**Cordless robotic pool cleaner: product brief**

**Who and why**
- Owners of private pools want floor, walls and waterline cleaned without a cable or hose in the water.
- We build pool equipment on our own lines and supply dealers with spares.

**Volume**
- 50,000 a year.

**Cleaning**
- Scrubs and vacuums floor and walls, up to the waterline.
- Travels at 12 m/min or more.
- Draws at least 10 m³/h and holds back grains of 0.2 mm.
- Holds at least 1.5 litres of debris, emptied from above without tools.

**Power**
- Battery of 21.6 V nominal, no more than 100 Wh, for the simpler shipping rules.
- Rated power 65 W; 2 hours' cleaning on a charge.
- Charges from our 25.2 V, 2 A charger.

**Size and handling**
- At most 460 mm long, 460 mm wide and 300 mm high.
- At most 9 kg dry.
- Lifted out by one hand; the grip takes 150 N upward.

**Environment**
- Chlorinated water, strong sun, sand and silt.
- IP68, working at 2.5 m depth.

**Safety and control**
- A 12 mm test finger can't reach the pump's moving parts through the water outlet.
- One switch cuts power to all drives.
- No drive starts out of the water.
- Notices a pale wall before it touches it.

**Production and service**
- The electronics can be leak-tested on the line before final assembly.
- The owner renews the scrubbing surface without tools.
- A dealer renews whatever wears on the pool floor without opening the electronics.

---

## What a wall asks of the machine

On a wall the cleaner hangs on friction, so its weight in water matters more than its 7.8 kg in air. An upward outlet turns the pump into a thruster: 11.5 m³/h is 0.0032 m³/s, and through a throat of 0.00264 m² it pushes with 1,000 × 0.0032² / 0.00264 = 3.9 N. I add 1 N for suction. At a friction of 0.8 that gives 0.8 × 4.9 = 3.9 N of grip.

Two foam floats of about 0.2 litres each lift 4 N and leave an estimated 3 N of weight. Without them it would be about 7 N, and the machine would slide down.

## Main choices

| Question | Chosen | Rejected | Why it loses |
|---|---|---|---|
| Running gear | Two tracks | Four wheels, two driven | Half the contact force drives: about 2 N of grip against 3 N of weight |
| Filter | Behind the electronics | Above them | Pump and outlet take the middle of the 89 mm above the box, so the basket would have to wrap round them |
| Brush drive | Geared from the front wheels | Own motors | More motors and sealed shafts, for about 2 W a side |
| Dry space | One box for motors, battery and main board; the sensors are potted outside it | A can for each motor | More joints to test, and wet cables between them |

Water enters a 170 × 22 mm mouth underneath, rises into the basket, passes the cloth, crosses the hull and leaves through the top. The impeller sees only filtered water, apart from what leaks in at the hull's joints and vents.

## 100 Wh for two hours

The charger's 25.2 V means six lithium-ion cells in series. Two strings give 21.6 V × 4.6 Ah = 99 Wh; a third would break the limit. Two hours therefore allow 50 W on average.

The pump takes 0.1 N·m at 2,500 rpm, or 26 W, plus an estimated 13 W of motor loss. That leaves 11 W for everything else. Hard driving, at 2 N·m on each front wheel, is 5.8 W a side; at an assumed 45% efficiency the total reaches 65 W, which empties the pack in 1.5 hours. The electronics add up to 1.7 W, so the control must cap the sum.

Even in easy driving the brushes take 2 × 2 / 0.45 = 9 W of those 11 W, and 2 W are too little for tracks and electronics. On the floor the pump must therefore slow to the speed that just gives 10 m³/h, where its 26 W fall to about 26 × (10 / 11.5)³ = 17 W; walls still need full speed, so a run over both has to show the average before release.

## Tracks and brush on one motor a side

| Front wheel, each side | Value |
|---|---|
| Torque needed, estimate | 2 N·m, of which the brush takes 0.3 × 40/17 = 0.7 |
| Gear motor | 0.9 N·m, 200 rpm, held to 113 rpm |
| Pinion to ring gear | 22:90 |
| Torque available | 0.9 × 4.09 × 0.9 = 3.3 N·m; 6.6 at the current limit |
| Speed | 113 / 4.09 = 27.6 rpm |

A turn moves the fitted track about 0.52 m, so the cleaner runs at 14 m/min. The free track is short by (4 × 2 + 2π × 1) / 906 = 1.6%, which replaces a tensioner.

A 40-tooth sun gear on the wheel drives the 17-tooth brush gear through an idler. The brush turns with the wheel at 65 rpm and sweeps dirt back toward the mouth. If it jams, the sun gear sees 6.6 / 0.03 = 220 N. On 12 mm of tooth that is 220 / (12 × 1.5 × 0.30) = 41 MPa. Acetal yields near 65, but the thin 2.6 mm rims and repeated jams aren't in the sum, so the teeth need a fuller calculation and a blocked-brush test. A hollow beam ties the idler's pin to the front wheel stub.

The silicone brush sleeve wraps round its core and its edges push into a T-slot, so that the owner can change it by hand.

## Moving water through cloth

The impeller has a 29 mm radius, a hub of 7 mm radius and a lead of 12 × 360/100 = 43 mm. At 2,500 rpm it would sweep 16 m³/h without slip; I expect 11.5. The motor is rated at 0.12 N·m and, at 24 V, 3,000 rpm; near 18 V it gives about 2,250 rpm, so 10.3 m³/h and 0.8 × 4.9 × 0.9² = 3.2 N of grip. It bolts to an aluminium head that stands in the flow and carries its heat away.

Basket and cover have about 0.058 m² of panes with 180 micron cloth, so water crosses them at 0.055 m/s. A flap on the basket's chimney keeps dirt in when the pump stops.

## Keeping the box dry

The box is meant for 3 m, or 30 kPa. Walls and lid are 3 mm thick, with 14 mm ribs under the lid. Twelve screws squeeze a 2.8 mm silicone cord to 2.2 mm. Each drive shaft leaves through one double-lip seal and the pump shaft through two, with grease between them. A valve in the lid serves the leak test and relieves gas from a failed cell.

## Materials and processes at 50,000 a year

| Pieces | Material | Process |
|---|---|---|
| Shell, deck, filter lid, latch, grille, wheel covers, side plates, charging cap and stud, handle parts, sensor cases | ASA, for the sun | Injection moulded; shell painted |
| Sensor window | Smoked PC | Injection moulded |
| Chassis, side frames, duct, brush cores and caps, tray, basket and cover | ABS | Injection moulded; basket and cover onto cloth |
| Sealed box and lid | PC-ABS | Injection moulded |
| Wheels, gears, spacer, pin keepers | Acetal; nylon would swell by more than the play | Injection moulded |
| Wheel and brush bushes | HDPE | Injection moulded |
| Motor carriers, impeller | PP-GF30 | Injection moulded; carriers then bored |
| Hinge arms, retainers | PBT-GF30 | Injection moulded |
| Tracks, blade | EPDM | Pressed |
| Brush sleeves, flaps, gasket | Silicone | Pressed |
| Pump head | Aluminium 6061-T6 | Forged, turned, drilled, hard anodised |
| Drive shafts, brush axle | Stainless 316 | Turned |
| Blade strip; motor plates | Stainless 316; galvanised steel | Stamped |
| Latch spring | Stainless 304 | Coiled |
| Floats; seals and pads | Foam | Moulded; die-cut |
| Filter cloths | Polyester fabric | Die-cut |
| Boards | FR4 | Etched and soldered |

Moulding needs draft, and a 3.5° lean where mould halves close on each other. The charging cap's thread is cut after moulding. Motors, battery, bearings, shaft seals, O-rings, connectors, switch and screws are bought.

## Leads, assembly and service

No lead crosses a moving joint. Four plugs on the box lid have 2, 3, 5 and 6 poles, so none fits another's socket. Their leads reach with the top held 120 mm up.

1. Fill the box, plug in the lid's leads, close it and test for leaks.
2. Add impeller, duct and floats; screw the box into the chassis.
3. Fit side frames, brushes and basket.
4. Connect and lower the finished top.
5. Fit pinions, idlers and wheels, stretch on the tracks, screw on the retainers, and snap on covers and side plates.

A dealer stretches a worn track off over the wheels, and unscrews the blade behind the mouth from below. The box stays shut.

## Check against the brief

| Target | Verdict |
|---|---|
| Size | Met: 393 × 417 × 272 mm, with fitted tracks, brush and charging cap |
| Mass | Met: 7.8 kg |
| Speed | Met by calculation: 14 m/min; the motor still gives 150 rpm at 18 V |
| Flow | To be tested: 11.5 m³/h expected at full speed, 10 on the floor |
| Filter | Cloth meets it at 0.18 mm, the open air notches don't; other leakage round it to be tested |
| Debris | Met: about 2 litres, under a hinged lid |
| Battery and charger | Met: 21.6 V, 99 Wh, six cells in series |
| 65 W, 2 hours | Missed with the pump always at full speed: needs a 50 W average; 1.5 hours at a steady 65 W. To be tested with the slower pump |
| Walls and waterline | Walls to be tested: 3.9 N of grip for 3 N of weight, 3.2 near 18 V. Waterline missed by estimate: half the brush out of the water adds over 2 N, so lift or thrust must grow |
| Grip, 150 N | To be tested: up to 75 N on each of the two nearest deck screws |
| IP68, 2.5 m | To be tested; box meant for 3 m, its walls' stress and creep still to be worked out |
| Chlorine, sun, sand, silt | Not shown: chlorine can attack acetal and pit the 304 latch spring, sun the ABS frame rims, and silt the seals; life tests must confirm these or they must change |
| Test finger | To be tested: the grille's gaps, up to 11.7 mm, stop the finger's body, but its tip tapers and the bars give; if it reaches the blades, 20 mm down, the gaps must shrink |
| One switch | Met: it turns off the transistor that feeds all drives |
| No start in air | To be tested: capacitive water sensor |
| Wall sensing | To be tested: infrared, about 30 to 95 mm ahead of the brush |
| Line test | Met: the box is closed and tested before it goes into the chassis |
| Brush and blade renewal | Blade met: three screws from below. Brush to be tested for hand force: its sleeve stretches by 6% |
| Track renewal | To be tested: the inner row of 3.9 mm lugs has to climb over the wheels |

These trade-offs remain, and their hazards and doubts stay open:

- The brush has no slip clutch, so jam protection rests on current sensing.
- The gears run in pool water, and sand will wear them. They lie behind wheel covers with square catches, so reaching them may cost a cover.
- There are no wheel encoders; gyroscope and motor current guide the machine.
- The notches that let air out of the hull also admit some unfiltered water, so they need one-way flaps, which aren't in the model yet.
- Opening the filter lid doesn't stop the pump, so the owner must switch off first. Because a hand in the open hull could still reach the impeller, the duct's windows must get bars with gaps under 12 mm before release (the model still has the windows without bars); these cost some flow, so flow, wall grip and running time have to be tested with them in place.
- The 150 N grip load leaves 150 / 9.81 − 7.8 = 7.5 kg for trapped water, so the machine must drain through the tail's flap as it is lifted; to be tested with a full hull.

design.py (build123d, millimetres) builds the pieces and their assembly, and ends with product, the parts list, where each made piece names the folder of its shop programs. Part 1 of 4:

FILE: design.py
"""Cordless tracked pool cleaner. x runs along the axles (left is +x), the front is -y, z is up."""
import functools
import math

from build123d import *


WALL = 2.5
DRAFT = 1
SHUT_OFF = 3.5  # the lean of edges where the halves of a mould close on each other
GATE_ROOM = 0.5  # left free for the stub of a gate
SEAM = 0.5  # gap between outer panels
SEAT = 0.05  # at the ledges, lips and ribs that close the hull, so that the pump draws through the filter
SIDES = (1, -1)  # left, right
CUT = Mode.SUBTRACT
KEEP = Mode.INTERSECT

# Thread-forming screws in A4 stainless: diameter, length, head diameter, head height; boss, pilot and clearance hole
SMALL_SCREW, SCREW, AXLE_SCREW = (2.9, 9.5, 5.5, 2.4), (3.5, 13, 6.6, 2.9), (4.2, 16, 8, 3.5)
SMALL_BOSS, SMALL_PILOT, SMALL_HOLE = 6.4, 2.3, 3.2
BOSS, PILOT, HOLE = 7.6, 2.8, 3.9

# Tracks and wheels
TRACK_PITCH, WHEEL_GROOVES, TRACK_TEETH, TRACK_RIBS = 7, 72, 128, 64
WHEEL_R = WHEEL_GROOVES * TRACK_PITCH / math.tau
AXLE_Y, AXLE_Z = 101.5, 89
TRACK_X, TRACK_WIDTH, BAND_R, BAND_EDGE_R = 163.5, 40, 82.4, 77.2
BAND, BAND_EDGE, GROOVE = 2.6, 5.5, 2.8  # the band inside its thick outer edge, that edge's width, and the depth of the wheel's grooves
TRACK_STRETCH = 1  # the teeth seat on the floors of the grooves, and lie on a radius so much smaller when the track is free
TRACK_SHORT = 2  # and each bend of the free track lies so far short of its axle
TRACK_R, TRACK_Y = WHEEL_R - TRACK_STRETCH, AXLE_Y - TRACK_SHORT
LUG_HEIGHT, LUG_WIDTH, LUG_PLAY = 3.9, 3.2, 0.3  # two rows of guide lugs
RIM_STEP, RIM_END, RIM_STEP_R = 1.4, 26.6, 76  # the lugs run in a step on each side of the wheel's teeth
WHEEL_X, WHEEL_WIDTH, WHEEL_BORE_R = 165.6, 31.4, 73.5
DISH, DISH_R = 6, 65.5  # the web stands back from the brush train
WHEEL_VENT_D, WHEEL_VENT_R = 20, 55  # one between each two ribs, close to the rim, so that the wheel floods and drains at any angle
COVER_X, COVER_R, COVER_DEPTH, COVER_WALL = WHEEL_X + WHEEL_WIDTH, 76.5, 11.5, 2
COVER_SPOKES, COVER_HOOKS, COVER_TURN = 5, 4, {1: -92, -1: 182}
POCKET_MOUTH, POCKET_FLOOR, POCKET_DEPTH = [(7, 0, 6), (40, 24, 38), (67, 13.5, 5)], [(21.5, 0, 13), (42, 18.5, 17), (59.5, 10.5, 6)], 6
FLUTE_MOUTH, FLUTE_FLOOR, FLUTE_DEPTH = [(23, 2.4, 1.5), (44, 4.4, 40), (62.5, 9, 3.5)], [(25, 1.4, 1), (44, 2.6, 38), (58.5, 5.6, 2)], 3
PLATE_X, PLATE_HALF_HEIGHT, PLATE_EDGE_R, PLATE_FIELD_R, PLATE_BEVEL = 207, 76.5, 81.5, 112.5, 3.5
STUB_D, STUB_END, STUB_RIBS, BUSH_D, BUSH_X, HUB_X, HUB_END = 22.6, 191, 8, 27, 156, 158.8, 189

# Wet gears, all: pinion to ring gear 90:22, sun through an idler to the brush 40:17
MODULE, BACKLASH, GEAR_X, GEAR_WIDTH = 1.5, 0.3, 156.5, 8
TRAIN_WIDTH = 13  # a jammed brush takes the whole 6.6 N m: 220 N on 12 mm of tooth, 40 MPa, until the current sensing stops the motor
RING_TEETH, PINION_TEETH, SUN_TEETH, IDLER_TEETH, BRUSH_TEETH = 90, 22, 40, 20, 17
PINION_ANGLE, BRUSH_ANGLE, BRUSH_OFFSET = 25, 218, 50  # about the front axle, from +y toward +z
IDLER_PIN_D, IDLER_SCREW_X, IDLER_COLLAR_D, IDLER_RIBS, GEAR_SCREW_X = 12, 165.5, 19, 6, 160.6
IDLER_BEAM, FRAME_RIB_X = 18, GEAR_X - 0.9

# Brush
BRUSH_R, BRUSH_ROOT_R, BRUSH_FINS, FIN_ROOT, FIN_TIP = 58.5, 36, 27, 2.4, 1  # 40 Shore A; on the core the fins reach only just below the tracks, and bend lightly on the floor
SLEEVE_STRETCH = 2  # the free sleeve's bore lies so far under the core's radius
BRUSH_GAP, BRUSH_FLANGE_R, SLEEVE_X, SLEEVE_END = 2, 39, 5, 141
BRUSH_SLITS, SLIT = (18, 50, 82, 114), 3
BRUSH_AXLE_D, BRUSH_SHANK_D, BRUSH_BUSH_D, BRUSH_HEX, BRUSH_KEYS = 8, 15, 20, 12, 3
BRUSH_VENTS, BRUSH_VENT_D, BRUSH_VENT_R = 6, 10, 23  # in each cap, close to the core's wall, so that the core floods and drains at any angle
BRUSH_FLOAT, BRUSH_SEAT_X, BRUSH_BUSH_FLANGE = 1, 153.8, 2.2  # each half slides on its hexagon, so the axle clamps neither

# Skin. Levels: z, nose y, half width at the nose and at the tail, tail y, corner radius at the nose
SKIN_LEVELS = [(116, -181, 175, 172, 171, 44), (146, -172, 171, 168.5, 170, 40), (176, -158.5, 166, 158, 169, 36),
               (206, -140, 161, 151, 168, 32), (236, -115.5, 152.5, 144, 167, 27), (268, -89.5, 143.5, 136, 166, 22)]
TAIL_R, FLANK_X, EDGE_R = 55, 161, 3
FENDER, FENDER_SLOPE, FENDER_END = [(-20, 150), (-20, 180), (129, 180, 66), (156, 146)], 30, 158  # y and z at the flank: the shoulder over each rear wheel
# Back line: y, z at the shoulders, and the rise of the two creases that run back from the handle
BACK_LINE = [(-190, 243, 9.5), (-140, 244.5, 10), (-98, 245, 9.6), (-57, 243.3, 7.6), (-19, 240, 4.8), (19, 234, 1.5), (56, 224, 0),
             (94, 208.5, 0), (128, 186, 0), (145, 170, 0), (158, 154, 0), (168, 137, 0), (179, 110, 0)]
# x and the share of that rise: a hollow ramp up to each crease, and an arch between them
CREASE_X = 85
RAMP, ARCH = [(CREASE_X, 1), (97, 0.56), (110, 0.22), (124, 0.04), (140, 0), (160, 0), (185, 0)], [(-CREASE_X, 1), (0, 1.66), (CREASE_X, 1)]
FACET_FOOT, FACET_LEAN, FACET_BEVEL = (-105.4, 248.4), 18, 1  # the bridge's front stands up from the nose, at this y and z
PANEL = [(56.5, -136, 13), (68, -108, 14), (145, -104, 23), (145, 38, 300), (130, 175, 2)]  # the opening for deck and lid
NOSE_HEM, TAIL_HEM, LID_SEAM_Y, LID_HEM = 132, 122, 38, 155
TROUGH = [(-160, 227.5, 31, 32), (-120, 227, 40, 32), (-80, 226.5, 49.5, 32), (-40, 226, 59.5, 33), (0, 225, 69, 36), (38, 221.5, 77.5, 41),
          (70, 210.5, 79, 43), (100, 197.5, 79, 43), (128, 181, 79, 43), (156, 168, 79, 43)]  # y, floor, half width, lean of the walls
BRIDGE_Y = -72
GRIP_MOUTH, GRIP_THROAT, GRIP_COVE_Y, GRIP_STEP_Y = [(45, 216, 8), (56, 251, 5)], [(44, 227, 6), (51, 248.5, 3)], -102, -86  # x, z, radius
GRIP_EAR_X, GRIP_EAR_Z, GRIP_EAR_HALF, GRIP_EAR_YS = 65, 237, 5, (-97, -80.3)
GRIP_BEVEL = 1.4
AIR_VENT_X, AIR_VENT_WIDTH, AIR_VENT_DEPTH = 26, 12, 6
WINDOW_WIDTH, WINDOW_FROM, WINDOW_TO = 13, 145, 201
PUMP_Y, GRILLE_R, GRILLE_Z, GRILLE_TILT, GRILLE_RINGS, GRILLE_SPOKES, GRILLE_SEAT = -14, 34.5, 240, 6, (7, 20), 8, 222
PAD_TOP, PAD_Z, PAD_TILT, PAD_FOOT, PAD_FOOT_Z = [(46.5, -24, 6), (62, 50, 4)], 234, 11, [(50, -52, 13), (78, 54, 4)], 212  # the platform round the outlet
CREST = [(-60, 59.5, 251), (-26, 65, 244), (0, 69, 237), (24, 72.5, 228.5), (46, 76, 218)]  # y, x and z along the fin on each side of it; the second is its peak
CREST_WIDTH, CREST_FLANK, CREST_RAKE = 2.6, 22, 35
CAP_AT, CAP_SEAT, CAP_D, CAP_TOP_D, CAP_STEP, CAP_HEIGHT, CAP_FLUTES, CAP_RIBS = (109, -42), 240, 32, 27, 14, 27, 30, 12  # over the charging socket
PROBE_AT, PROBE_SIZE, PROBE_TOP, PROBE_SEAT = (-107, -82), (33, 23), 252.5, 237  # the water sensor
BUTTON_AT, BUTTON_D, BUTTON_SEAT = (-105, -50), 25, 239
BEAD_R, BEAD_SECTION, BEAD_Z, BEAD_TILT = 14, 2.4, 244, (-4, -8)  # the low bead round the button leans with the deck, and runs into the ramp
DECK_SCREWS = [(136, -66, 229), (136, 18, 219), (79, -96, 236)]  # x, y, foot of the boss
SHELF_Z, FRONT_LEDGE, SHELL_EARS, SHELL_EAR_Z = 240.5, 3, (-38, 38), 152
RECESS, RECESS_FLOOR = [(56, 30, 2), (38, 97, 10)], (209, 193)
SWELL, SWELL_SECTION = [(30, 221.5), (45, 221.6), (60, 217.5), (80, 208.6), (110, 190)], [(59.5, -10), (62, 0), (67, 0), (92, -10)]  # beside the latch: y and z of its top; x and drop
LATCH_TOP, LATCH_PLAN, LATCH_PIVOT, LATCH_SPRING_Z, CATCH_Z = 227, [(60, 41), (58, 53), (26, 69)], (46, 214), 203, 202
HINGE, HINGE_X, HINGE_FOOT, HINGE_PIN_D, HINGE_WIDTH, LID_OPENS = (158, 139), 98, (138, 164), 4, 8, 98.5

FRAME_X, FRAME_R, FRAME_DEPTH = 147, 82, 14
FRAME_SCREWS, FRAME_SCREW_X = [(-101.5, 138), (101.5, 138), (101.5, 40), (-5, 40)], 157
TOWER_X, TOWER_SIZE, HOOK_Z = 189, (26, 72), 22
TUB_HALF, TUB_FLOOR, TUB_TOP, HOOD_R = 146.5, 18, 168, 66
STEP_X, STEP_Y, RIM_RISE, TAIL_LIP_Y = 152.5, -146, 4, 149  # the frames' step at the nose; the rim stands so high inside the shell's hem
INLET_Y, INLET_SIZE = 92, (170, 22)
BLADE_Y, BLADE_LENGTH, BLADE_SCREWS = 119, 240, (-100, 0, 100)
DRAIN_Z, FLAP_STUDS, FLAP_SIZE, FLAP_ROOT = 84, (-60, 0, 60), (176, 29, 1.2), 3

BOX_HALF, BOX_FRONT, BOX_REAR, BOX_FLOOR, BOX_TOP, BOX_WALL, BOX_FLANGE = 118, -95, 25, 48, 148, 3, 13
BOX_FEET = [(x, y) for x in (-95, 95) for y in (-30, 10)]
BOX_FOOT_Z, TRAY_Z, BOARD_Z, LID_THICK = 38, 76, 86, 3
BOX_RIBS, LID_RIBS, LID_RIB_DEPTH = (-72, -36, 0, 36, 72), (-79, -46, 46, 79), 14  # against 30 kPa at 3 m
TRAY_SCREWS = [(x, y) for x in (-98, 98) for y in (-61.8, 15.8)]
BOARD_Y, BOARD_SIZE, BOARD_HOLES = -23, (170, 76), [(x, y) for x in (-80, 80) for y in (-33, 33)]
BATTERY_SIZE, CELL_D, BATTERY_PLAY, BATTERY_PAD = (225, 68, 23), 18.6, 0.15, (200, 10, 3)  # twelve 18650 cells of the largest size in a row, under their protection board
MOTOR_X, MOTOR_PLATE, MOTOR_PCD, MOTOR_PLATE_R = 115, 1.2, 28, 21.5
SPIGOT_D, CARRIER_X, CARRIER_LUG_R, CARRIER_LUGS = 50, 128, 35, (35, 155, 275)
BEARING_X, SEAL_X, NOSE_END, NOSE_D, SHAFT_D, SHAFT_FLATS = 137.5, 145.5, 153, 28, 10, 7
COLLAR_R, HEAD_SPIGOT_D, HEAD_FLANGE, PUMP_FLANGE_Z, PUMP_SCREW_R, PUMP_SCREWS = 37.5, 65, 3, 168, 26, (90, 210, 330)
IMPELLER_Z, IMPELLER_R, IMPELLER_RISE, IMPELLER_BLADES, IMPELLER_SWEEP = 202, 29, 12, 3, 100
DUCT_FOOT_Z, DUCT_SCREW_R, DUCT_SCREWS = PUMP_FLANGE_Z + HEAD_FLANGE, 51, (30, 150, 270)
LEAD_PORTS = {"socket": (96, 0), "button": (-96, 0), "window": (30, -78), "water": (-30, -78)}
POLES = {"socket": 2, "button": 6, "window": 5, "water": 3}  # no plug fits another's place
VALVE_AT, END_RIB_X, END_RIB_SIZE, END_RIB_HEIGHT = (-62, 5), BOX_HALF + 3.2, (2.4, 132), 18
# With the air that stays under the deck, the floats leave 3 N of weight under water, between the axles; on a wall, 3.9 N of jet and 1 N of suction give the tracks 3.9 N of grip
FLOAT_AT, FLOAT_SIZE, FLOAT_POST = (99, -62), (86, 74, 35), 14

BASKET_Y, BASKET_SIZE, BASKET_FLOOR, BASKET_TOP, BASKET_DRAFT, BASKET_WALL = 88, (246, 82), 26, 157, 2, 2
CHIMNEY_TOP, MESH, HANDLE_SPAN, HANDLE_HEIGHT = 62, 0.3, 100, 22


def about_axle(distance, angle):
    return -AXLE_Y + distance * math.cos(math.radians(angle)), AXLE_Z + distance * math.sin(math.radians(angle))


IDLER_OFFSET, IDLER_REACH = MODULE * (SUN_TEETH + IDLER_TEETH) / 2, MODULE * (IDLER_TEETH + BRUSH_TEETH) / 2
IDLER_ANGLE = BRUSH_ANGLE + math.degrees(math.acos((IDLER_OFFSET**2 + BRUSH_OFFSET**2 - IDLER_REACH**2) / (2 * IDLER_OFFSET * BRUSH_OFFSET)))
FRONT_AXLE, REAR_AXLE = (-AXLE_Y, AXLE_Z), (AXLE_Y, AXLE_Z)
PINION = about_axle(MODULE * (RING_TEETH - PINION_TEETH) / 2, PINION_ANGLE)
IDLER = about_axle(IDLER_OFFSET, IDLER_ANGLE)
BRUSH = about_axle(BRUSH_OFFSET, BRUSH_ANGLE)
BOX_Y, BOX_LID_TOP = (BOX_FRONT + BOX_REAR) / 2, BOX_TOP + LID_THICK
BOX_SCREWS = [(x, y) for x in (-116, -58, 0, 58, 116) for y in (BOX_FRONT - 8.5, BOX_REAR + 8.5)] + [(side * (BOX_HALF + 8.5), -10) for side in (1, -1)]
SIDE = Plane.YZ  # outlines in y and z, heights along x
FRONT = Plane.XZ  # outlines in x and z, heights along -y


# ---------------------------------------------------------------- drafted features

def slope(angle):
    return math.tan(math.radians(angle))


def polar(r, angle, centre=(0, 0)):
    return centre[0] + r * math.cos(math.radians(angle)), centre[1] + r * math.sin(math.radians(angle))


def both(half):
    """The corners of one half, and their mirror image about x = 0."""
    return [*half, *[(-c[0], *c[1:]) for c in reversed(half)]]


def pair(*spots):
    return [(side * s[0], *s[1:]) for s in spots for side in (1, -1)]


def oblong(width, depth, radius=0, at=(0, 0)):
    return [(at[0] + i * width / 2, at[1] + j * depth / 2, radius) for i, j in ((1, -1), (1, 1), (-1, 1), (-1, -1))]


def outline(corners, grow=0, z=0):
    """A closed wire through corners (x, y, radius), moved outward by grow."""
    points = [Vector(c[0], c[1], z) for c in corners]
    hand = math.copysign(1, sum(a.X * b.Y - a.Y * b.X for a, b in zip(points, points[1:] + points[:1])))
    bends = []
    for before, here, after, corner in zip(points[-1:] + points, points, points[1:] + points[:1], corners):
        a, b = (here - before).normalized(), (after - here).normalized()
        moved = here + Vector(a.Y + b.Y, -a.X - b.X) * (hand * grow / (1 + a.dot(b)))
        if len(corner) > 2 and corner[2]:
            radius, half = max(corner[2] + grow * math.copysign(1, hand * a.cross(b).Z), 0.2), math.acos(a.dot(b)) / 2
            reach = radius * math.tan(half)
            bends.append([moved - a * reach, moved + (b - a).normalized() * radius * (1 / math.cos(half) - 1), moved + b * reach])
        else:
            bends.append([moved])
    edges = []
    for bend, following in zip(bends, bends[1:] + bends[:1]):
        edges += [Edge.make_three_point_arc(*bend)] if len(bend) > 1 else []
        edges += [Edge.make_line(bend[-1], following[0])] if (bend[-1] - following[0]).length > 1e-6 else []
    return Wire(edges)


def prism(corners, z0, z1, draft=DRAFT, grow=0, plane=Plane.XY):
    """The outline at z0, run to z1 and narrowing by the draft (widening, if that is negative)."""
    if not draft:
        return plane * Solid.extrude(Face(outline(corners, grow, z0)), (0, 0, z1 - z0))
    return plane * Solid.make_loft([outline(corners, grow, z0), outline(corners, grow - abs(z1 - z0) * slope(draft), z1)], ruled=True)


def cone(d, z0, z1, draft=0.6, at=(0, 0), plane=Plane.XY):
    """A boss or core pin of diameter d at z0, narrowing toward z1."""
    base = Plane((at[0], at[1], z0), x_dir=(1, 0, 0), z_dir=(0, 0, z1 - z0))
    height = abs(z1 - z0)
    return plane * (Solid.make_cone(d / 2, d / 2 - height * slope(draft), height, base) if draft else Solid.make_cylinder(d / 2, height, base))


def turned(profile, angle=360):
    """A solid of revolution about z from corners (r, z, radius)."""
    return Solid.revolve(Plane.XZ * Face(outline(profile)), angle, Axis.Z)


def block(x0, x1, y0, y1, z0, z1):
    return Solid.make_box(abs(x1 - x0), abs(y1 - y0), abs(z1 - z0), Plane((min(x0, x1), min(y0, y1), min(z0, z1))))


def pilot(z0, z1, at=(0, 0), d=PILOT, plane=Plane.XY):
    """The cored hole for a thread-forming screw that enters at z0, with its lead-in."""
    lead = z0 + math.copysign(0.5, z1 - z0)
    return [cone(d + 1.1, z0, lead, 45, at, plane), cone(d + 0.08, z0, z1, 0.5, at, plane)]


def teeth(count, thick=-BACKLASH / 2, add=1, ded=1.25):
    """An involute outline of 20 degrees with a tooth on +x."""
    pitch = MODULE * count / 2
    base = pitch * math.cos(math.radians(20))
    root, tip = pitch - ded * MODULE, pitch + add * MODULE

    def half(r):
        angle = math.acos(min(base / r, 1))
        return math.degrees((math.pi * MODULE / 2 + thick) / (2 * pitch) + slope(20) - math.radians(20) - math.tan(angle) + angle)

    radii, edges = (root, (root + tip) / 2, tip), []
    for k in range(count):
        turn = 360 * k / count
        rising, falling = [polar(r, turn - half(r)) for r in radii], [polar(r, turn + half(r)) for r in radii[::-1]]
        edges += [Edge.make_three_point_arc(*rising), Edge.make_line(rising[-1], falling[0]), Edge.make_three_point_arc(*falling),
                  Edge.make_line(falling[-1], polar(root, turn + 360 / count - half(root)))]
    return Face(Wire(edges))


# ---------------------------------------------------------------- the skin, at any depth under its surface

@functools.cache
def hull(depth=0):
    """Nose, sides and tail."""
    wires = []
    for k, (z, nose, front, rear, tail, radius) in enumerate(SKIN_LEVELS):
        low, high = SKIN_LEVELS[max(k - 1, 0)], SKIN_LEVELS[min(k + 1, len(SKIN_LEVELS) - 1)]
        ahead, aside = (depth * math.hypot(1, (high[i] - low[i]) / (high[0] - low[0])) for i in (1, 2))
        wires.append(outline(both([(front - aside, nose + ahead, radius - depth), (rear - aside, tail - depth, TAIL_R - depth)]), z=z))
    return Solid.make_loft(wires)


def back_section(x, share, depth):
    line = [Vector(x, y, z + rise * share) for y, z, rise in BACK_LINE]
    run = [sum(math.dist(a[:2], b[:2]) for a, b in zip(BACK_LINE[:n], BACK_LINE[1:n + 1])) for n in range(len(BACK_LINE))]
    ways = [(line[min(n + 1, len(line) - 1)] - line[max(n - 1, 0)]).normalized() for n in range(len(line))]
    line = [p + Vector(0, w.Z, -w.Y) * depth for p, w in zip(line, ways)]
    feet = [line[-1], Vector(x, line[-1].Y, 90), Vector(x, line[0].Y, 90), line[0]]
    return Wire([Edge.make_spline(line, parameters=run), *(Edge.make_line(a, b) for a, b in zip(feet, feet[1:]))])


@functools.cache
def back(depth=0):
    """All that lies under the arched back of shell and lid."""
    return Solid.make_loft([back_section(x, share, depth) for x, share in sorted([*pair(*RAMP), ARCH[1]])])


@functools.cache
def creased_back(depth=0):
    """The same for the deck, where the ramps end in creases."""
    arch = Solid.make_loft([back_section(x, share, depth) for x, share in ARCH])
    return arch.fuse(*[Solid.make_loft([back_section(side * x, share, depth) for x, share in RAMP]) for side in SIDES])


def flanks(depth=0):
    """The flat sides next to the tracks; they meet the hull in the crease."""
    return prism(oblong(2 * (FLANK_X - depth), 500), 80, 280, 0.6, grow=(AXLE_Z + FRAME_R - 80) * slope(0.6))


@functools.cache
def skin(depth=0):
    body = (hull(depth) & back(depth)).solid()
    if depth < EDGE_R - 1:
        body = body.fillet(EDGE_R - depth, max(body.faces(), key=lambda f: f.center().Z).edges())
    return body


@functools.cache
def trough(depth=0):
    """The channel that runs from the handle to the tail."""
    wires = []
    for k, (y, floor, half, lean) in enumerate(TROUGH):
        low, high = TROUGH[max(k - 1, 0)], TROUGH[min(k + 1, len(TROUGH) - 1)]
        steep = math.hypot(1, (high[1] - low[1]) / (high[0] - low[0]))
        z, x = floor - depth * steep, half + depth * slope(45 - lean / 2)
        wires.append(FRONT * outline(both([(x, z, 3 + depth), (x + 45 * slope(lean), z + 45)]), z=-y))
    return (Solid.make_loft(wires) & prism(oblong(400, 300, at=(0, BRIDGE_Y + 150.5)), 290, 140, DRAFT, grow=depth + 1.2)).solid()


def stadium(radius, x0, x1, draft=0):
    return prism(oblong(2 * (AXLE_Y + radius), 2 * radius, radius, (0, AXLE_Z)), x0, x1, draft, plane=SIDE)


def nose_hem(rise=0):
    return prism(both([(141, NOSE_HEM, 30), (185, NOSE_HEM + 36), (185, 40)]), 125, 260, 0, rise, FRONT)


def hems(rise=0):
    """What is left open under the shell's lower edge: over the brush, over the side frames and at the tail."""
    frames = stadium(FRAME_R + SEAT + rise, -260, 260) - prism(oblong(2 * (FRAME_X + 0.2 - rise), 500), 180, 0, 0.6)
    return [nose_hem(rise), *frames.solids(), block(-260, 260, -260, 260, 40, TAIL_HEM + rise)]


def panel_opening(inset=0):
    return prism(both(PANEL), 280, LID_HEM + inset, 0.6, grow=0.5 - inset)


def window_slot(width, y0, y1, draft=DRAFT):
    height = WINDOW_TO - WINDOW_FROM + width - WINDOW_WIDTH
    return prism(oblong(width, height, width / 2 - 0.2, (0, (WINDOW_FROM + WINDOW_TO) / 2)), -y0, -y1, draft, plane=FRONT)


def screw_cups(grow=0):
    return [cone(BOSS + 1.2 + 2 * grow, z - grow, 243, -DRAFT, (x, y)) for x, y, z in pair(*DECK_SCREWS)]


def shell_ears(grow=0, x0=150, x1=170):
    return [prism(oblong(18, 40, 8, (y, SHELL_EAR_Z + 12)), side * x0, side * x1, 0, grow, SIDE) for y in SHELL_EARS for side in (1, -1)]


LEDGE = [(165, -84), (165, 45), (144.5, 68), (134, 160), (127, 160), (140, 38), (140, 29), (128, 26), (128, 10), (140, 7), (140, -55), (128, -58), (128, -74), (140, -82)]


def ledge_strips(grow=0):
    """Where the shell reaches in under the sides of deck and lid, and under the lid's hem between the hinge arms."""
    ends = (-130, -HINGE_X - 4.7, -HINGE_X + 4.7, HINGE_X - 4.7, HINGE_X + 4.7, 130)
    sides = [prism([(side * x, y) for x, y in LEDGE], 250, LID_HEM - 3, 0.6, grow) for side in SIDES]
    return sides + [prism(oblong(x1 - x0, 14, at=((x0 + x1) / 2, 155)), LID_HEM - 3 - grow, LID_HEM + 5, 0.6, grow) for x0, x1 in zip(ends[::2], ends[1::2])]


def front_ledge(grow=0):
    """Where it reaches in under the deck's front edge."""
    rim = prism(both(PANEL), 250, 195, 0.6, 2 + grow) - prism(both(PANEL), 250, 195, -0.6, -FRONT_LEDGE - grow)
    return [rim & block(side * (12 - grow), side * 160, -160, LEDGE[0][1] + 2 + grow, 190, 260) for side in SIDES]


def fenders(depth=0):
    inset = depth / math.cos(math.radians(FENDER_SLOPE))
    shapes = [prism(FENDER, side * (FLANK_X + 0.3 - depth), side * (FRAME_X - 1), -FENDER_SLOPE, -inset, SIDE) for side in SIDES]
    return [shape & back(depth + 1.2) & prism(oblong(400, 2 * FENDER_END), 130, 200, 5, -depth) for shape in shapes]


def shell_room(depth):
    return (hull(depth) & back(depth)).fuse(*fenders(depth)) & flanks(depth)


def make_shell():
    hinge_y, hinge_z = HINGE
    with BuildPart() as shell:
        add(skin().fuse(*fenders()) & flanks())
        add(shell_room(WALL).cut(*[strip - back(2 * WALL) for strip in ledge_strips()]).cut(*[strip - skin(2 * WALL) for strip in front_ledge()]), mode=CUT)
        add(panel_opening().cut(*[back(WALL + SEAT) & strip for strip in ledge_strips(0.5)]).cut(*[skin(WALL + SEAT) & strip for strip in front_ledge(0.5)]), mode=CUT)
        add(hems(), mode=CUT)
        add(window_slot(WINDOW_WIDTH + 0.9, -185, -135, 0.6), mode=CUT)
        # shelves and cups for the deck's screws; gussets lead the handle's pull into the nose
        over_shelf = [panel_opening(FRONT_LEDGE + 0.1) & block(-99, 99, -200, 0, SHELF_Z, 300), panel_opening() - skin(WALL + 1)]
        add([(prism(oblong(14.9, 30, 7, (x, y - 7.6)), SHELF_Z + 8, SHELF_Z - WALL) & hull(1)).cut(*over_shelf) for x, y, _ in pair(DECK_SCREWS[2])])
        for x, y, _ in pair(DECK_SCREWS[2]):
            gusset = prism([(y + 3, SHELF_Z - 1), (y + 3, SHELF_Z - 6), (y - 30, SHELF_Z - 26), (y - 30, SHELF_Z - 1)], x - 9, x + 9, 0, plane=SIDE) & hull(1.2)
            add([prism(oblong(1.9, 40, at=(x + side * 5.9, y - 15)), SHELF_Z, SHELF_Z - 27, 0.6) & gusset for side in SIDES])
        add([cup & (back(WALL + 0.8) if abs(cup.center().X) > 100 else block(-99, 99, -200, 0, 0, SHELF_Z - 0.5)) for cup in screw_cups(WALL - 0.3)])
        add(screw_cups(), mode=CUT)
        add([cone(HOLE, z + 1, z - 4, 0, (x, y)) for x, y, z in pair(*DECK_SCREWS)], mode=CUT)
        # ears for the screws into the side frames
        add([(ear & flanks()).cut(flanks(WALL), block(-200, 200, -99, 99, AXLE_Z + FRAME_R + 1, 300)) for ear in shell_ears()])
        add([cone(HOLE, -170, 170, 0, (y, SHELL_EAR_Z), SIDE) for y in SHELL_EARS], mode=CUT)
        # saddles for the hinge pins and bosses for their keepers
        for x in (HINGE_X, -HINGE_X):
            saddles = [prism(oblong(2.4, 9, at=(x + side * 5.8, hinge_y + 0.6)), hinge_z - 2.4, LID_HEM - 1, -0.6) for side in (1, -1)]
            bosses = [cone(SMALL_BOSS, hinge_z - 6, LID_HEM - 1, -0.6, (x + side * 15, hinge_y)) for side in (1, -1)]
            add([s & skin(WALL / 2) for s in saddles + bosses])
            add(prism([(hinge_y - 2.2, hinge_z - 4), (hinge_y + 2.2, hinge_z - 4), (hinge_y + 2.1, hinge_z + 2.1, 2), (hinge_y - 2.1, hinge_z + 2.1, 2)], x - 8, x + 8, 0, plane=SIDE), mode=CUT)
            add([hole for side in (1, -1) for hole in pilot(hinge_z - 6, hinge_z + 8, (x + side * 15, hinge_y), SMALL_PILOT)], mode=CUT)
    return shell.part


@functools.cache
def brow(depth=0):
    """The nose, and the steep facet that rises from it along the bridge."""
    (y, z), lean = FACET_FOOT, slope(FACET_LEAN)
    facet = prism([(y - 15 * lean, z - 15), (y + 19 * lean, z + 19), (-60, z + 19), (-60, z - 15)], -120, 120, 0, -depth, SIDE)
    if not depth:
        front = (facet & creased_back()).faces().sort_by(Axis.Y)[0]
        rising = Vector(0, *polar(1, 40))
        facet &= Solid.extrude(Pos(Vector(0, -lean, -1) * FACET_BEVEL - 2 * rising) * front, 30 * rising)
    return hull(depth) + facet


def pad(depth=0):
    top = Pos(0, PUMP_Y, PAD_Z - depth) * Rot(-PAD_TILT, 0, 0) * Pos(0, -PUMP_Y) * outline(both(PAD_TOP), -0.5 * depth)
    return Solid.make_loft([outline(both(PAD_FOOT), -1.4 * depth, PAD_FOOT_Z), top], ruled=True)


def fin(side, depth=0):
    """A hollow fin with a raked front; its crest falls away toward the lid."""
    half, height = CREST_WIDTH / 2 - 0.36 * depth, 28
    section = both([(half + height * slope(CREST_FLANK), -height), (half, 0)])
    body = Solid.make_loft([Pos(side * x, y, z - 1.6 * depth) * FRONT.location * outline(section) for y, x, z in CREST])
    y, _, z = CREST[1]
    return body.split(Plane((0, y, z), z_dir=(0, -slope(CREST_RAKE), 1)).offset(-depth), Keep.BOTTOM)


@functools.cache
def deck_form(depth=0):
    wells = [cone(CAP_D + 3.5 + 2 * depth, CAP_SEAT - depth, 270, -2, CAP_AT), prism(oblong(*PROBE_SIZE, 6, PROBE_AT), PROBE_SEAT - depth, 270, -2, grow=depth + 0.1),
             cone(BUTTON_D + 0.4 + 2 * depth, BUTTON_SEAT - depth, 270, -2, BUTTON_AT)]
    bead = [] if depth else [Pos(*BUTTON_AT, BEAD_Z) * Rot(*BEAD_TILT, 0) * Solid.make_torus(BEAD_R, BEAD_SECTION)]
    body = (creased_back(depth) & brow(depth)) - trough(depth)
    return body.fuse(pad(depth), *[fin(side, depth) for side in SIDES], *bead).cut(*wells)


def grip_mouth(grow=0, y0=-145, y1=GRIP_COVE_Y):
    return prism(both(GRIP_MOUTH), -y0, -y1, DRAFT, grow + (-120 - y0) * slope(DRAFT), FRONT)


def grip_cove(grow=0):
    """The pocket's floor and sides sweep up into the throat."""
    wires = []
    for angle, share in ((0, 0), (20, 0.09), (40, 0.32), (58, 0.64), (75, 1)):
        corners = [[a + (b - a) * share for a, b in zip(mouth, throat)] for mouth, throat in zip(GRIP_MOUTH, GRIP_THROAT)]
        y = GRIP_COVE_Y + (GRIP_STEP_Y - 2 + grow - GRIP_COVE_Y) * math.sin(math.radians(angle)) / math.sin(math.radians(75))
        wires.append(FRONT * outline(both(corners), grow + (1 - share) * (-120 - GRIP_COVE_Y) * slope(DRAFT), -y))
    return Solid.make_loft(wires)


def grip_throat(grow=0, y0=GRIP_STEP_Y - 5, y1=BRIDGE_Y + 2):
    return prism(both(GRIP_THROAT), -y0, -y1, DRAFT, grow + (GRIP_STEP_Y - y0) * slope(DRAFT), FRONT)


COLLAR_FOOT = GRILLE_SEAT - 9  # the outlet's collar reaches down past the grille's legs to the duct seal
GRILLE_LEDGE_R, GRILLE_LEG = 32.6, (12, 1.4, 8.5)  # width, thickness and the height of its root
SOCKET_D, SOCKET_STEP, SOCKET_THREAD, SOCKET_TOP, SOCKET_RING_Z, SOCKET_FLAT = 22.8, 10, (20, 1.5), 17.5, 6, 7
CAP_TAP_END, CAP_CORE_D = SOCKET_TOP + 2.3, 18.6
TETHER_D, TETHER_AT = 1, (CAP_AT[0], CAP_AT[1] - CAP_D / 2 - 0.9)


def make_deck():
    under = deck_form(WALL / 2)
    with BuildPart() as deck:
        add(deck_form() - deck_form(WALL))
        add(panel_opening(SEAM) & block(-200, 200, -200, LID_SEAM_Y - SEAM / 2, 150, 300), mode=KEEP)
        # the lip that the latch hooks under
        add(prism(oblong(124, 2, at=(0, LID_SEAM_Y - 1.6)), CATCH_Z - 1, 232, -0.6) & under)
        add(prism([(LID_SEAM_Y - 3.6, CATCH_Z + 1.7), (LID_SEAM_Y + 0.4, CATCH_Z - 1.5), (LID_SEAM_Y - 3.6, CATCH_Z - 1.5)], -70, 70, 0, plane=SIDE), mode=CUT)
        # outlet collar and screw bosses
        add((cone(2 * GRILLE_R + 6.4, COLLAR_FOOT, 242, -0.6, (0, PUMP_Y)) & under) - cone(2 * GRILLE_R + 3, COLLAR_FOOT, GRILLE_SEAT - WALL, 0.6, (0, PUMP_Y)))
        add([cone(BOSS, z, 262, -0.6, (x, y)) & under for x, y, z in pair(*DECK_SCREWS)])
        add([cone(SMALL_BOSS, GRIP_EAR_Z + WALL, 262, -0.6, at) & under for at in pair(*[(GRIP_EAR_X, y) for y in GRIP_EAR_YS])])
        # ribs that carry the handle's pull to the nearest screws
        screw_x, screw_y, _ = DECK_SCREWS[2]
        for side in (1, -1):
            ribs = [*[oblong(40, 1.5, at=(side * (GRIP_EAR_X + 20), GRIP_EAR_YS[1] - ahead)) for ahead in (0, 7)], oblong(1.5, 44, at=(side * screw_x, screw_y + 22)),
                    oblong(screw_x - GRIP_EAR_X, 1.5, at=(side * (screw_x + GRIP_EAR_X) / 2, screw_y)), oblong(1.5, 16, at=(side * GRIP_EAR_X, sum(GRIP_EAR_YS) / 2))]
            add([prism(rib, SHELF_Z + 0.5, 262, -0.6) & under for rib in ribs])
        # the outlet's bore ends in a ledge, notched for the grille's legs
        bore = cone(2 * GRILLE_R + 0.4, GRILLE_SEAT - WALL, 245, -0.6, (0, PUMP_Y))
        ledge = [block(-40, 40, PUMP_Y + side * (GRILLE_LEG[0] / 2 + 0.3), PUMP_Y + side * 40, GRILLE_SEAT - 3, GRILLE_SEAT) for side in (1, -1)]
        add([bore.cut(*ledge), cone(2 * GRILLE_LEDGE_R + 0.8, GRILLE_SEAT - WALL, GRILLE_SEAT, 9, (0, PUMP_Y))], mode=CUT)
        add([hole for x, y, z in pair(*DECK_SCREWS) for hole in pilot(z, z + 12.5, (x, y))], mode=CUT)
        add([hole for at in pair(*[(GRIP_EAR_X, y) for y in GRIP_EAR_YS]) for hole in pilot(GRIP_EAR_Z + WALL, GRIP_EAR_Z + 14, at, SMALL_PILOT)], mode=CUT)
        add(prism(oblong(2 * GRIP_EAR_X, 1.6, at=(0, GRIP_EAR_YS[1] - 4)), GRIP_THROAT[1][1] + 3, 262, -0.6) & under)
        # the way for the hand, with a bevelled rim
        mouth = grip_mouth(0, y1=-95)
        add([mouth, grip_throat(0, BRIDGE_Y - 5)], mode=CUT)
        ahead = deck.edges().filter_by_position(Axis.Y, -145, GRIP_COVE_Y)
        chamfer([edge for edge in ahead if all(form.shell().distance_to(edge @ 0.5) < 0.01 for form in (mouth, brow()))], GRIP_BEVEL)
        # holes for the charging socket with its flat, the cap's tether, the power button and the water sensor's lead; each lead's plug passes through
        add(cone(16.2, CAP_SEAT - 3, CAP_SEAT + 1, 0, CAP_AT) & block(0, CAP_AT[0] + SOCKET_FLAT + 0.3, -99, 0, 200, 300), mode=CUT)
        add([cone(TETHER_D + 0.4, CAP_SEAT - 3, CAP_SEAT + 1, 0, TETHER_AT), cone(16.2, BUTTON_SEAT - 3, BUTTON_SEAT + 1, 0, BUTTON_AT), cone(15, PROBE_SEAT - 3, PROBE_SEAT + 1, 0, PROBE_AT)], mode=CUT)
        add(prism(oblong(3, 4, at=(PROBE_AT[0] + PROBE_SIZE[0] / 2 - 1.5, PROBE_AT[1])), PROBE_SEAT, PROBE_SEAT - GATE_ROOM, 10), mode=CUT)  # under the water sensor's gate
    return deck.part


def grip_ears(y):
    """Two slotted ears for screws from below."""
    front, rear = y - GRIP_EAR_HALF, y + GRIP_EAR_HALF
    fork = [(48, front), (GRIP_EAR_X + 5.5, front), (GRIP_EAR_X + 5.3, rear), (GRIP_EAR_X + 1.7, rear), (GRIP_EAR_X + 1.6, y - 1.6, 1.5),
            (GRIP_EAR_X - 1.6, y - 1.6, 1.5), (GRIP_EAR_X - 1.7, rear), (48, rear)]
    wedge = prism(oblong(200, WALL + 0.06, at=(0, GRIP_EAR_Z + WALL / 2)), -front, -rear, 0.6, plane=FRONT)
    return [prism([(side * c[0], *c[1:]) for c in fork], GRIP_EAR_Z - 1, GRIP_EAR_Z + WALL + 1, 0) & wedge for side in (1, -1)]


def make_handle_pocket():
    with BuildPart() as pocket:
        add(grip_mouth(2).fuse(grip_cove(2)) & brow(WALL + SEAT))
        add(grip_ears(GRIP_EAR_YS[0]))
        add(grip_mouth().fuse(grip_cove()), mode=CUT)
        add(grip_throat(0.1), mode=CUT)
    return pocket.part


def gate_relief():
    """Room for the stub of the pocket's gate, under the bridge."""
    return prism(oblong(6, 5, at=(0, GRIP_THROAT[1][1] + 1)), 1 - GRIP_STEP_Y, -0.7 - GRIP_STEP_Y, 10, plane=FRONT)


def air_vents():
    """Two notches under the bridge, at the top of the hull, let its air out, so that the robot sinks."""
    return [prism(oblong(AIR_VENT_WIDTH, 5, at=at), 1 - GRIP_STEP_Y, -AIR_VENT_DEPTH - GRIP_STEP_Y, SHUT_OFF, plane=FRONT) for at in pair((AIR_VENT_X, GRIP_THROAT[1][1] + 1))]


def make_grip_insert():
    with BuildPart() as insert:
        add(grip_throat(2, GRIP_STEP_Y + SEAT, BRIDGE_Y - WALL - 0.1))
        add(grip_ears(GRIP_EAR_YS[1]))
        add([grip_throat(0), gate_relief(), *air_vents()], mode=CUT)
    return insert.part


def recess(depth=0):
    """The finger recess behind the latch."""
    floor = Plane((0, LATCH_PIVOT[0], RECESS_FLOOR[0] - depth), z_dir=(0, RECESS_FLOOR[0] - RECESS_FLOOR[1], RECESS[1][1] - LATCH_PIVOT[0]))
    return prism(both(RECESS), 228, 180, 10, grow=2 + depth).split(floor, Keep.TOP)


@functools.cache
def lid_form(depth=0):
    swells = [Solid.make_loft([Pos(0, y, z) * FRONT.location * outline([(side * x, drop) for x, drop in SWELL_SECTION], -1.1 * depth) for y, z in SWELL]) for side in SIDES]
    return (skin(depth) - trough(depth)).fuse(*swells) - recess(depth)


LATCH_WALL_Y, LATCH_EAR_X, LATCH_PIN_D, LATCH_OPENS = 57, 44, 3, 13
HINGE_SCREWS = pair((HINGE_X - 10, HINGE_FOOT[0]), (HINGE_X + 10, HINGE_FOOT[0]))


def make_lid():
    pivot_y, pivot_z = LATCH_PIVOT
    with BuildPart() as lid:
        add(lid_form() - lid_form(WALL))
        add(panel_opening(SEAM) & block(-200, 200, LID_SEAM_Y + SEAM / 2, 200, 150, 300), mode=KEEP)
        # the latch's slot, its rest with the spring peg, its pivot lugs and cheeks
        add(prism(oblong(2 * LATCH_EAR_X + 1, 40, at=(0, LATCH_WALL_Y - 19)), 216, 196, 0.6), mode=CUT)
        add(prism(oblong(2 * LATCH_EAR_X + 8, WALL, at=(0, LATCH_WALL_Y + WALL / 2)), LATCH_SPRING_Z, LATCH_TOP - 3, 0.6) & recess(WALL / 2).fuse(block(-45, 45, 50, 70, 200, 230)))
        add(prism(oblong(16, WALL, at=(0, LATCH_WALL_Y + WALL / 2)), LATCH_SPRING_Z, LATCH_SPRING_Z - 4.5, 0.6))
        add(cone(4, -LATCH_WALL_Y - 1, 4.5 - LATCH_WALL_Y, 0, (0, LATCH_SPRING_Z), FRONT))
        for side in (1, -1):
            add(prism(oblong(9, 7.4, at=(side * (LATCH_EAR_X + 4.8), pivot_y)), RECESS_FLOOR[0] - 1.5, pivot_z + 3.5, 0.6))
            add(prism(oblong(2.2, 15, at=(side * (LATCH_EAR_X + 1.6), LATCH_WALL_Y - 6.5)), LATCH_SPRING_Z, LATCH_TOP - 3.6, 0.6) & recess(WALL / 2))
            add(prism(oblong(2.2, 6, at=(side * (LATCH_EAR_X + 1.5), LID_SEAM_Y + 3.3)), RECESS_FLOOR[0] + 0.4, CATCH_Z - 3, 0.6))
        add(cone(LATCH_PIN_D - 0.05, -62, 62, 0, LATCH_PIVOT, SIDE), mode=CUT)
        # two ribs hold the basket down on its seal
        add([prism(oblong(1.5, 12, at=(side * 20, BASKET_Y)), BASKET_TOP + HANDLE_HEIGHT + 0.1, 200, -0.6) - recess(WALL / 2) for side in (1, -1)])
        # bosses for the hinge arms
        add([cone(SMALL_BOSS, HINGE_FOOT[1], 185, -0.6, at) & skin(WALL / 2) for at in HINGE_SCREWS])
        add([hole for at in HINGE_SCREWS for hole in pilot(HINGE_FOOT[1], HINGE_FOOT[1] + 8.5, at, SMALL_PILOT)], mode=CUT)
    return lid.part

def make_latch():
    front, pivot_y, pivot_z = LATCH_PLAN[0][1], *LATCH_PIVOT
    with BuildPart() as latch:
        with BuildSketch(Plane.XY.offset(LATCH_TOP - 3)):
            Polygon(*both(LATCH_PLAN), align=None)
        extrude(amount=3)
        add(prism([(front, LATCH_TOP - 3), (front + 30, LATCH_TOP - 2.7), (front + 30, LATCH_TOP - 0.4), (front, LATCH_TOP, 1)], -70, 70, 0, plane=SIDE), mode=KEEP)
        # its ends are bevelled, and turn down toward the lid
        end = LATCH_PLAN[0][0]
        for side in SIDES:
            add(prism([(side * x, LATCH_TOP - drop) for x, drop in ((end - 6, 2), (end - 4, 4), (end - 0.6, 4), (end - 0.6, 2))], -front, -front - 5, 6, plane=FRONT))
            add(prism([(side * x, LATCH_TOP - drop) for x, drop in ((end - 4.4, -0.2), (end + 1, 2.6), (end + 1, -0.2))], -front + 1, -front - 20, 0, plane=FRONT), mode=CUT)
        # leg and barb close the slot against the pump's suction; spring peg and pivot ears
        add(prism(both([(LATCH_EAR_X, CATCH_Z - 5.5, 0.5), (LATCH_EAR_X, LATCH_TOP - 2)]), -front, -front - WALL, 0, plane=FRONT))
        barb = [(front + 1, CATCH_Z - 1.5), (LID_SEAM_Y - 0.1, CATCH_Z - 1.5), (LID_SEAM_Y - 2.1, CATCH_Z + 0.1), (LID_SEAM_Y - 2.5, CATCH_Z - 0.6), (front - 1.5, CATCH_Z - 5.4), (front + 1, CATCH_Z - 5.5)]
        add(prism(barb, -50, 50, 0, plane=SIDE) & prism(oblong(2 * LATCH_EAR_X - 1.2, 20, at=(0, CATCH_Z)), -front - 1, -30, DRAFT, plane=FRONT))
        add(prism([(front - 1, CATCH_Z - 1.5), (front, CATCH_Z - 1.5), (front + 0.35, LATCH_TOP + 1), (front - 1, LATCH_TOP + 1)], -70, 70, 0, plane=SIDE), mode=CUT)
        add(cone(4, -front - 1, -front - 8.7, DRAFT, (0, LATCH_SPRING_Z), FRONT))
        for side in (1, -1):
            add(prism(oblong(3.5, 12, at=(side * (LATCH_EAR_X - 1.75), pivot_z + 2.2)), -front - 1, -pivot_y - 3.6, 0.6, plane=FRONT))
        add(cone(LATCH_PIN_D + 0.25, -50, 50, 0, LATCH_PIVOT, SIDE), mode=CUT)
    return latch.part


def make_hinge_arm():
    """A gooseneck about the pin, which lies on x."""
    foot_y, foot_z = HINGE_FOOT[0] - HINGE[0], HINGE_FOOT[1] - HINGE[1]
    neck = [polar(3, 295), (*polar(25.5, 212), 4), (*polar(25, 168), 20), (foot_y + 1, foot_z - 9, 12), (foot_y + 2, foot_z - 1), (foot_y + 5.6, foot_z - 1),
            (foot_y + 5.4, foot_z - 10.5, 8), (*polar(20.4, 168), 16), (*polar(20.2, 202.5), 1), polar(1, 115)]
    with BuildPart() as arm:
        for side in (1, -1):
            add([prism(neck, 0, side * HINGE_WIDTH / 2, DRAFT, plane=SIDE), cone(9, 0, side * HINGE_WIDTH / 2, DRAFT, plane=SIDE)])
            add(prism(oblong(9.6, 4.14, at=(foot_y + 0.9, foot_z - 1)), 0, side * 14.5, 0.6, plane=SIDE))
        add(block(-20, 20, -40, 0, foot_z, foot_z + 5), mode=CUT)
        add(cone(HINGE_PIN_D - 0.04, -5, 5, 0, plane=SIDE), mode=CUT)  # the pin is pressed in, and turns in the shell's saddles
        add([cone(SMALL_HOLE, foot_z - 4, foot_z + 1, 0, (side * 10, foot_y)) for side in (1, -1)], mode=CUT)
    return arm.part


def make_pin_keeper():
    """Closes the saddles under a hinge pin."""
    with BuildPart() as keeper:
        with BuildSketch():
            SlotOverall(38, 7.6)
            with Locations((15, 0), (-15, 0)):
                Circle(SMALL_HOLE / 2, mode=CUT)
        extrude(amount=-WALL)
        add([prism(oblong(2.4, 3.6, at=(side * 5.8, 0)), 0, 3.9) for side in (1, -1)])
        add([prism(oblong(2, 3.6, at=(side * 8.4, 0)), 0, 7.5) for side in (1, -1)])  # end stops for the pin
    return keeper.part


SENSOR_BOARD_Y, SENSOR_WELL_END, SENSOR_WALL_Z = -133, -125, 182.5
RECEIVER_Z, EMITTER_Z, LAMP_Z, RECEIVER_SIZE, LAMP_D, HOOD_WALL = 190.5, 157.5, 150.5, (5.6, 8.6), 4, 1
EYE_OFFSET = 3  # the receiver sits so far above its eye and the emitter below its own, so that their fields cross ahead of the brush
PANE, LENS_FLANGE, LENS_DEPTH, MASK_DEPTH = 2, 2, WALL + 1.6, WALL + 3.4  # depths under the nose, and the flange's width


def eyes(grow=0):
    """The ways for the light: a rectangular one to the receiver, round ones from the emitter and the lamp."""
    square = prism(oblong(*RECEIVER_SIZE, 0.6, (0, RECEIVER_Z)), 138, 156, 0.6, grow, FRONT)
    return [square, *[cone(LAMP_D + 2 * grow, 154, 174, 0.6, (0, z), FRONT) for z in (EMITTER_Z, LAMP_Z)]]


def make_sensor_housing():
    """Opaque. Behind the lens stands a mask with a hood round each eye, which keeps the emitter's light from the receiver."""
    with BuildPart() as housing:
        add(window_slot(WINDOW_WIDTH + 8.5, SENSOR_WELL_END, -185, 0.6) & hull(WALL + 0.1))
        add(window_slot(WINDOW_WIDTH + 2 * LENS_FLANGE + 0.8, -185, -135, 0.5) - hull(LENS_DEPTH), mode=CUT)
        add([(hood & hull(PANE + 0.2)) - hull(LENS_DEPTH + 0.5) for hood in eyes(HOOD_WALL)])
        # the two chambers, the wall between them, and the seat of the board
        wall = prism(oblong(30, 1.4, at=(0, SENSOR_WALL_Z)), -SENSOR_BOARD_Y, 185, -0.6, plane=FRONT)
        add((window_slot(WINDOW_WIDTH + 1.6, SENSOR_WELL_END, -185, 0.6) & hull(MASK_DEPTH)) - wall, mode=CUT)
        add([window_slot(WINDOW_WIDTH + 4.4, SENSOR_WELL_END, SENSOR_BOARD_Y, 0.6), *eyes()], mode=CUT)
    return housing.part


def make_sensor_window():
    """One polished, smoked lens, flush with the nose. Its flange is bonded into the housing, and lies behind the shell."""
    with BuildPart() as window:
        add(window_slot(WINDOW_WIDTH - 0.2, -135, -185, 0.5) & hull())
        add(window_slot(WINDOW_WIDTH + 2 * LENS_FLANGE - 0.4, -135, -185, 0.5) & hull(WALL + 0.15))
        add([hull(LENS_DEPTH - 0.05), window_slot(WINDOW_WIDTH - 3, -135, -185, 0.5) & hull(PANE)], mode=CUT)
    return window.part


def leg_slots():
    width, _, root = GRILLE_LEG
    return prism(oblong(2 * GRILLE_R + 6, width + 3.6), 0, root, SHUT_OFF)


def leg_flanks():
    width, _, root = GRILLE_LEG
    return prism(oblong(99, width + 0.2), root + 1, -9, SHUT_OFF)


def make_grille():
    height = GRILLE_Z - GRILLE_SEAT
    top, under = (Plane((0, 0, height - drop), z_dir=(0, slope(GRILLE_TILT), 1)) for drop in (0, 7))
    with BuildPart() as grille:
        add(cone(2 * GRILLE_R, 0, height + 5).split(top, Keep.BOTTOM))
        chamfer(grille.faces().sort_by(Axis.Z)[-1].edges(), 1.6)
        add(prism(oblong(20, 4, at=(0, GRILLE_R + 2 - GATE_ROOM)), 0, height, -0.6), mode=CUT)  # a flat for the gate's stub
        add(cone(2 * GRILLE_R - 6, 0, height + 5, DRAFT), mode=CUT)
        bars = [cone(2 * r + 1.8, height + 5, 5, DRAFT) - cone(2 * r - 1.8, height + 5, 5, -DRAFT) for r in GRILLE_RINGS]
        for k in range(GRILLE_SPOKES):
            start, end = GRILLE_RINGS[0] if k % 4 != 2 else -0.5, GRILLE_R - 2.4
            bars.append(Rot(0, 0, k * 360 / GRILLE_SPOKES) * prism(oblong(end - start, 1.8, at=((end + start) / 2, 0)), height + 5, 5))
        add([bar.split(under, Keep.TOP) for bar in bars])
        split(bisect_by=top, keep=Keep.BOTTOM)
        # it guards the impeller: two legs snap under the deck's collar with square barbs, which only a tool from below lets go
        _, thick, root = GRILLE_LEG
        r, catch = GRILLE_R, -WALL - 0.05
        leg = [(r - thick - 0.2, root + 1), (r - thick + 0.1, catch - 3.4), (r - 0.3, catch - 3.4), (r + 1, catch - 0.7), (r + 1, catch), (r + 0.1, catch), (r - 0.05, root + 1)]
        add(leg_slots() - cone(2 * r - 7, 0, root, 0), mode=CUT)
        with PolarLocations(0, 2):
            add(Rot(0, 0, -15) * turned(leg, 30) & leg_flanks())
    return grille.part


def make_charging_cap():
    """Screws onto the charging socket, down to its shoulder, and slides over its O-ring (20 x 2, squeezed 20%)."""
    flutes = [polar(CAP_D / 2 - drop, 360 * (k + part) / CAP_FLUTES) for k in range(CAP_FLUTES) for part, drop in ((0, 1.3), (0.18, 0), (0.58, 0), (0.76, 1.3))]
    with BuildPart() as cap:
        add(prism(flutes, 0.5, CAP_STEP, 0.6))
        add(turned([(0, 0), (20, 0), (20, CAP_STEP - 6), (CAP_TOP_D / 2, CAP_STEP + 0.5), (0, CAP_STEP + 0.5)]), mode=KEEP)
        add(turned([(0, CAP_STEP - 1), (CAP_TOP_D / 2, CAP_STEP - 1), (CAP_TOP_D / 2 - 0.4, CAP_HEIGHT, 1.5), (0, CAP_HEIGHT)]))
        with PolarLocations(CAP_TOP_D / 2 - 0.3, CAP_RIBS):
            add(turned([(0, CAP_STEP - 2), (1.2, CAP_STEP - 2), (1, CAP_HEIGHT - 3, 0.9), (0, CAP_HEIGHT - 3)]))
        # lead-in, sealing bore, thread, and a blind boss for the stud
        r, thread, ceiling = SOCKET_D / 2 + 0.1, SOCKET_THREAD[0] / 2, CAP_HEIGHT - WALL
        add(turned([(0, 0), (r + 1.3, 0), (r + 0.05, 3), (r - 0.02, SOCKET_STEP), (thread, SOCKET_STEP), (thread, CAP_TAP_END), (0, CAP_TAP_END)]), mode=CUT)
        add(cone(CAP_CORE_D, SOCKET_STEP, ceiling) - cone(9.2, ceiling, ceiling - 1.8, 2), mode=CUT)
        add(cone(5.2, CAP_HEIGHT, CAP_HEIGHT - 2.8, 0), mode=CUT)
    return cap.part


def make_cap_stud():
    """The loop of the tether turns on its neck."""
    with BuildPart() as stud:
        with BuildSketch(Plane.XZ):
            add(Face(outline([(1, -2.8), (2.2, -2.8), (2.5, -2.4), (2.5, 1.4), (4.2, 1.4), (4.2, 3.5, 1.5), (0, 3.5), (0, 1.4), (0.9, 1.4)])))
        revolve(axis=Axis.Z)
    return stud.part


PROBE_WALL = 2


def make_water_sensor():
    """A closed cap; the board under its top feels the water through the wall."""
    height = PROBE_TOP - PROBE_SEAT
    with BuildPart() as probe:
        with BuildSketch():
            RectangleRounded(*PROBE_SIZE, 6)
        extrude(amount=height, taper=2)
        fillet(probe.edges().group_by(Axis.Z)[-1], 2)
        add(prism(oblong(*PROBE_SIZE, 6), 0, height - PROBE_WALL, 2, grow=-PROBE_WALL), mode=CUT)
    return probe.part


# ---------------------------------------------------------------- tracks, wheels and brush; each is built along z, which points outward

def on_track(share):
    """The place on the track's inner face at a share of its length, from the middle of the top run; local y points out of the loop."""
    middle = (TRACK_R + BAND_R) / 2
    straight, bend = 2 * TRACK_Y, math.pi * middle
    half, s = divmod(2 * share * (straight + bend) + TRACK_Y, straight + bend)
    return Rot(0, 0, 180 * half) * Pos(TRACK_Y - min(s, straight), 0) * Rot(0, 0, math.degrees(max(s - straight, 0) / middle)) * Pos(0, TRACK_R)


LUG_ROWS = (WHEEL_X + RIM_STEP - LUG_PLAY - LUG_WIDTH - TRACK_X, WHEEL_X + RIM_END + LUG_PLAY - TRACK_X)


def make_track():
    """75 Shore A, drawn free: it is stretched on by 1.6%, to 15 N in each run. Two lugs under each rib keep it on the wheels."""
    def rib_section(radius, blade, wedge, inset):
        half = [(wedge / 2, inset), (wedge / 2, inset + 2.5), (blade / 2, inset + 5), (blade / 2, TRACK_WIDTH - inset - 5), (wedge / 2, TRACK_WIDTH - inset - 2.5), (wedge / 2, TRACK_WIDTH - inset)]
        return FRONT * outline(both(half), z=TRACK_R - radius)

    rib = Solid.make_loft([rib_section(BAND_R - 0.1, 4, 6.6, 0.2), rib_section(AXLE_Z, 2, 3.2, 1.5)], ruled=True)
    root = BAND_R - BAND - TRACK_R + 0.3
    tooth = prism(both([(1.65, root), (1, -GROOVE)]), LUG_ROWS[0] + LUG_WIDTH - 1, LUG_ROWS[1] + 1, 0)
    with BuildPart() as track:
        with BuildSketch():
            SlotCenterToCenter(2 * TRACK_Y, 2 * BAND_R)
            SlotCenterToCenter(2 * TRACK_Y, 2 * BAND_EDGE_R, mode=CUT)
        extrude(amount=TRACK_WIDTH)
        with BuildSketch():
            SlotCenterToCenter(2 * TRACK_Y, 2 * (BAND_R - BAND))
        extrude(amount=TRACK_WIDTH - BAND_EDGE, mode=CUT)
        add([on_track(k / TRACK_RIBS) * rib for k in range(TRACK_RIBS)])
        add([on_track((k + 0.5) / TRACK_TEETH) * tooth for k in range(TRACK_TEETH)])
        for start in LUG_ROWS:
            lug = prism(both([(3.2, root), (2.8, -LUG_HEIGHT)]), start, start + LUG_WIDTH, 0)
            add([on_track(k / TRACK_RIBS) * lug for k in range(TRACK_RIBS)])
    return track.part


def train_teeth(count, z0, z1):
    """Wide teeth, drafted from z0 toward z1; gears that mesh taper opposite ways."""
    return Solid.extrude_taper(Pos(0, 0, z0) * teeth(count, -0.05), (0, 0, z1 - z0), 0.5)
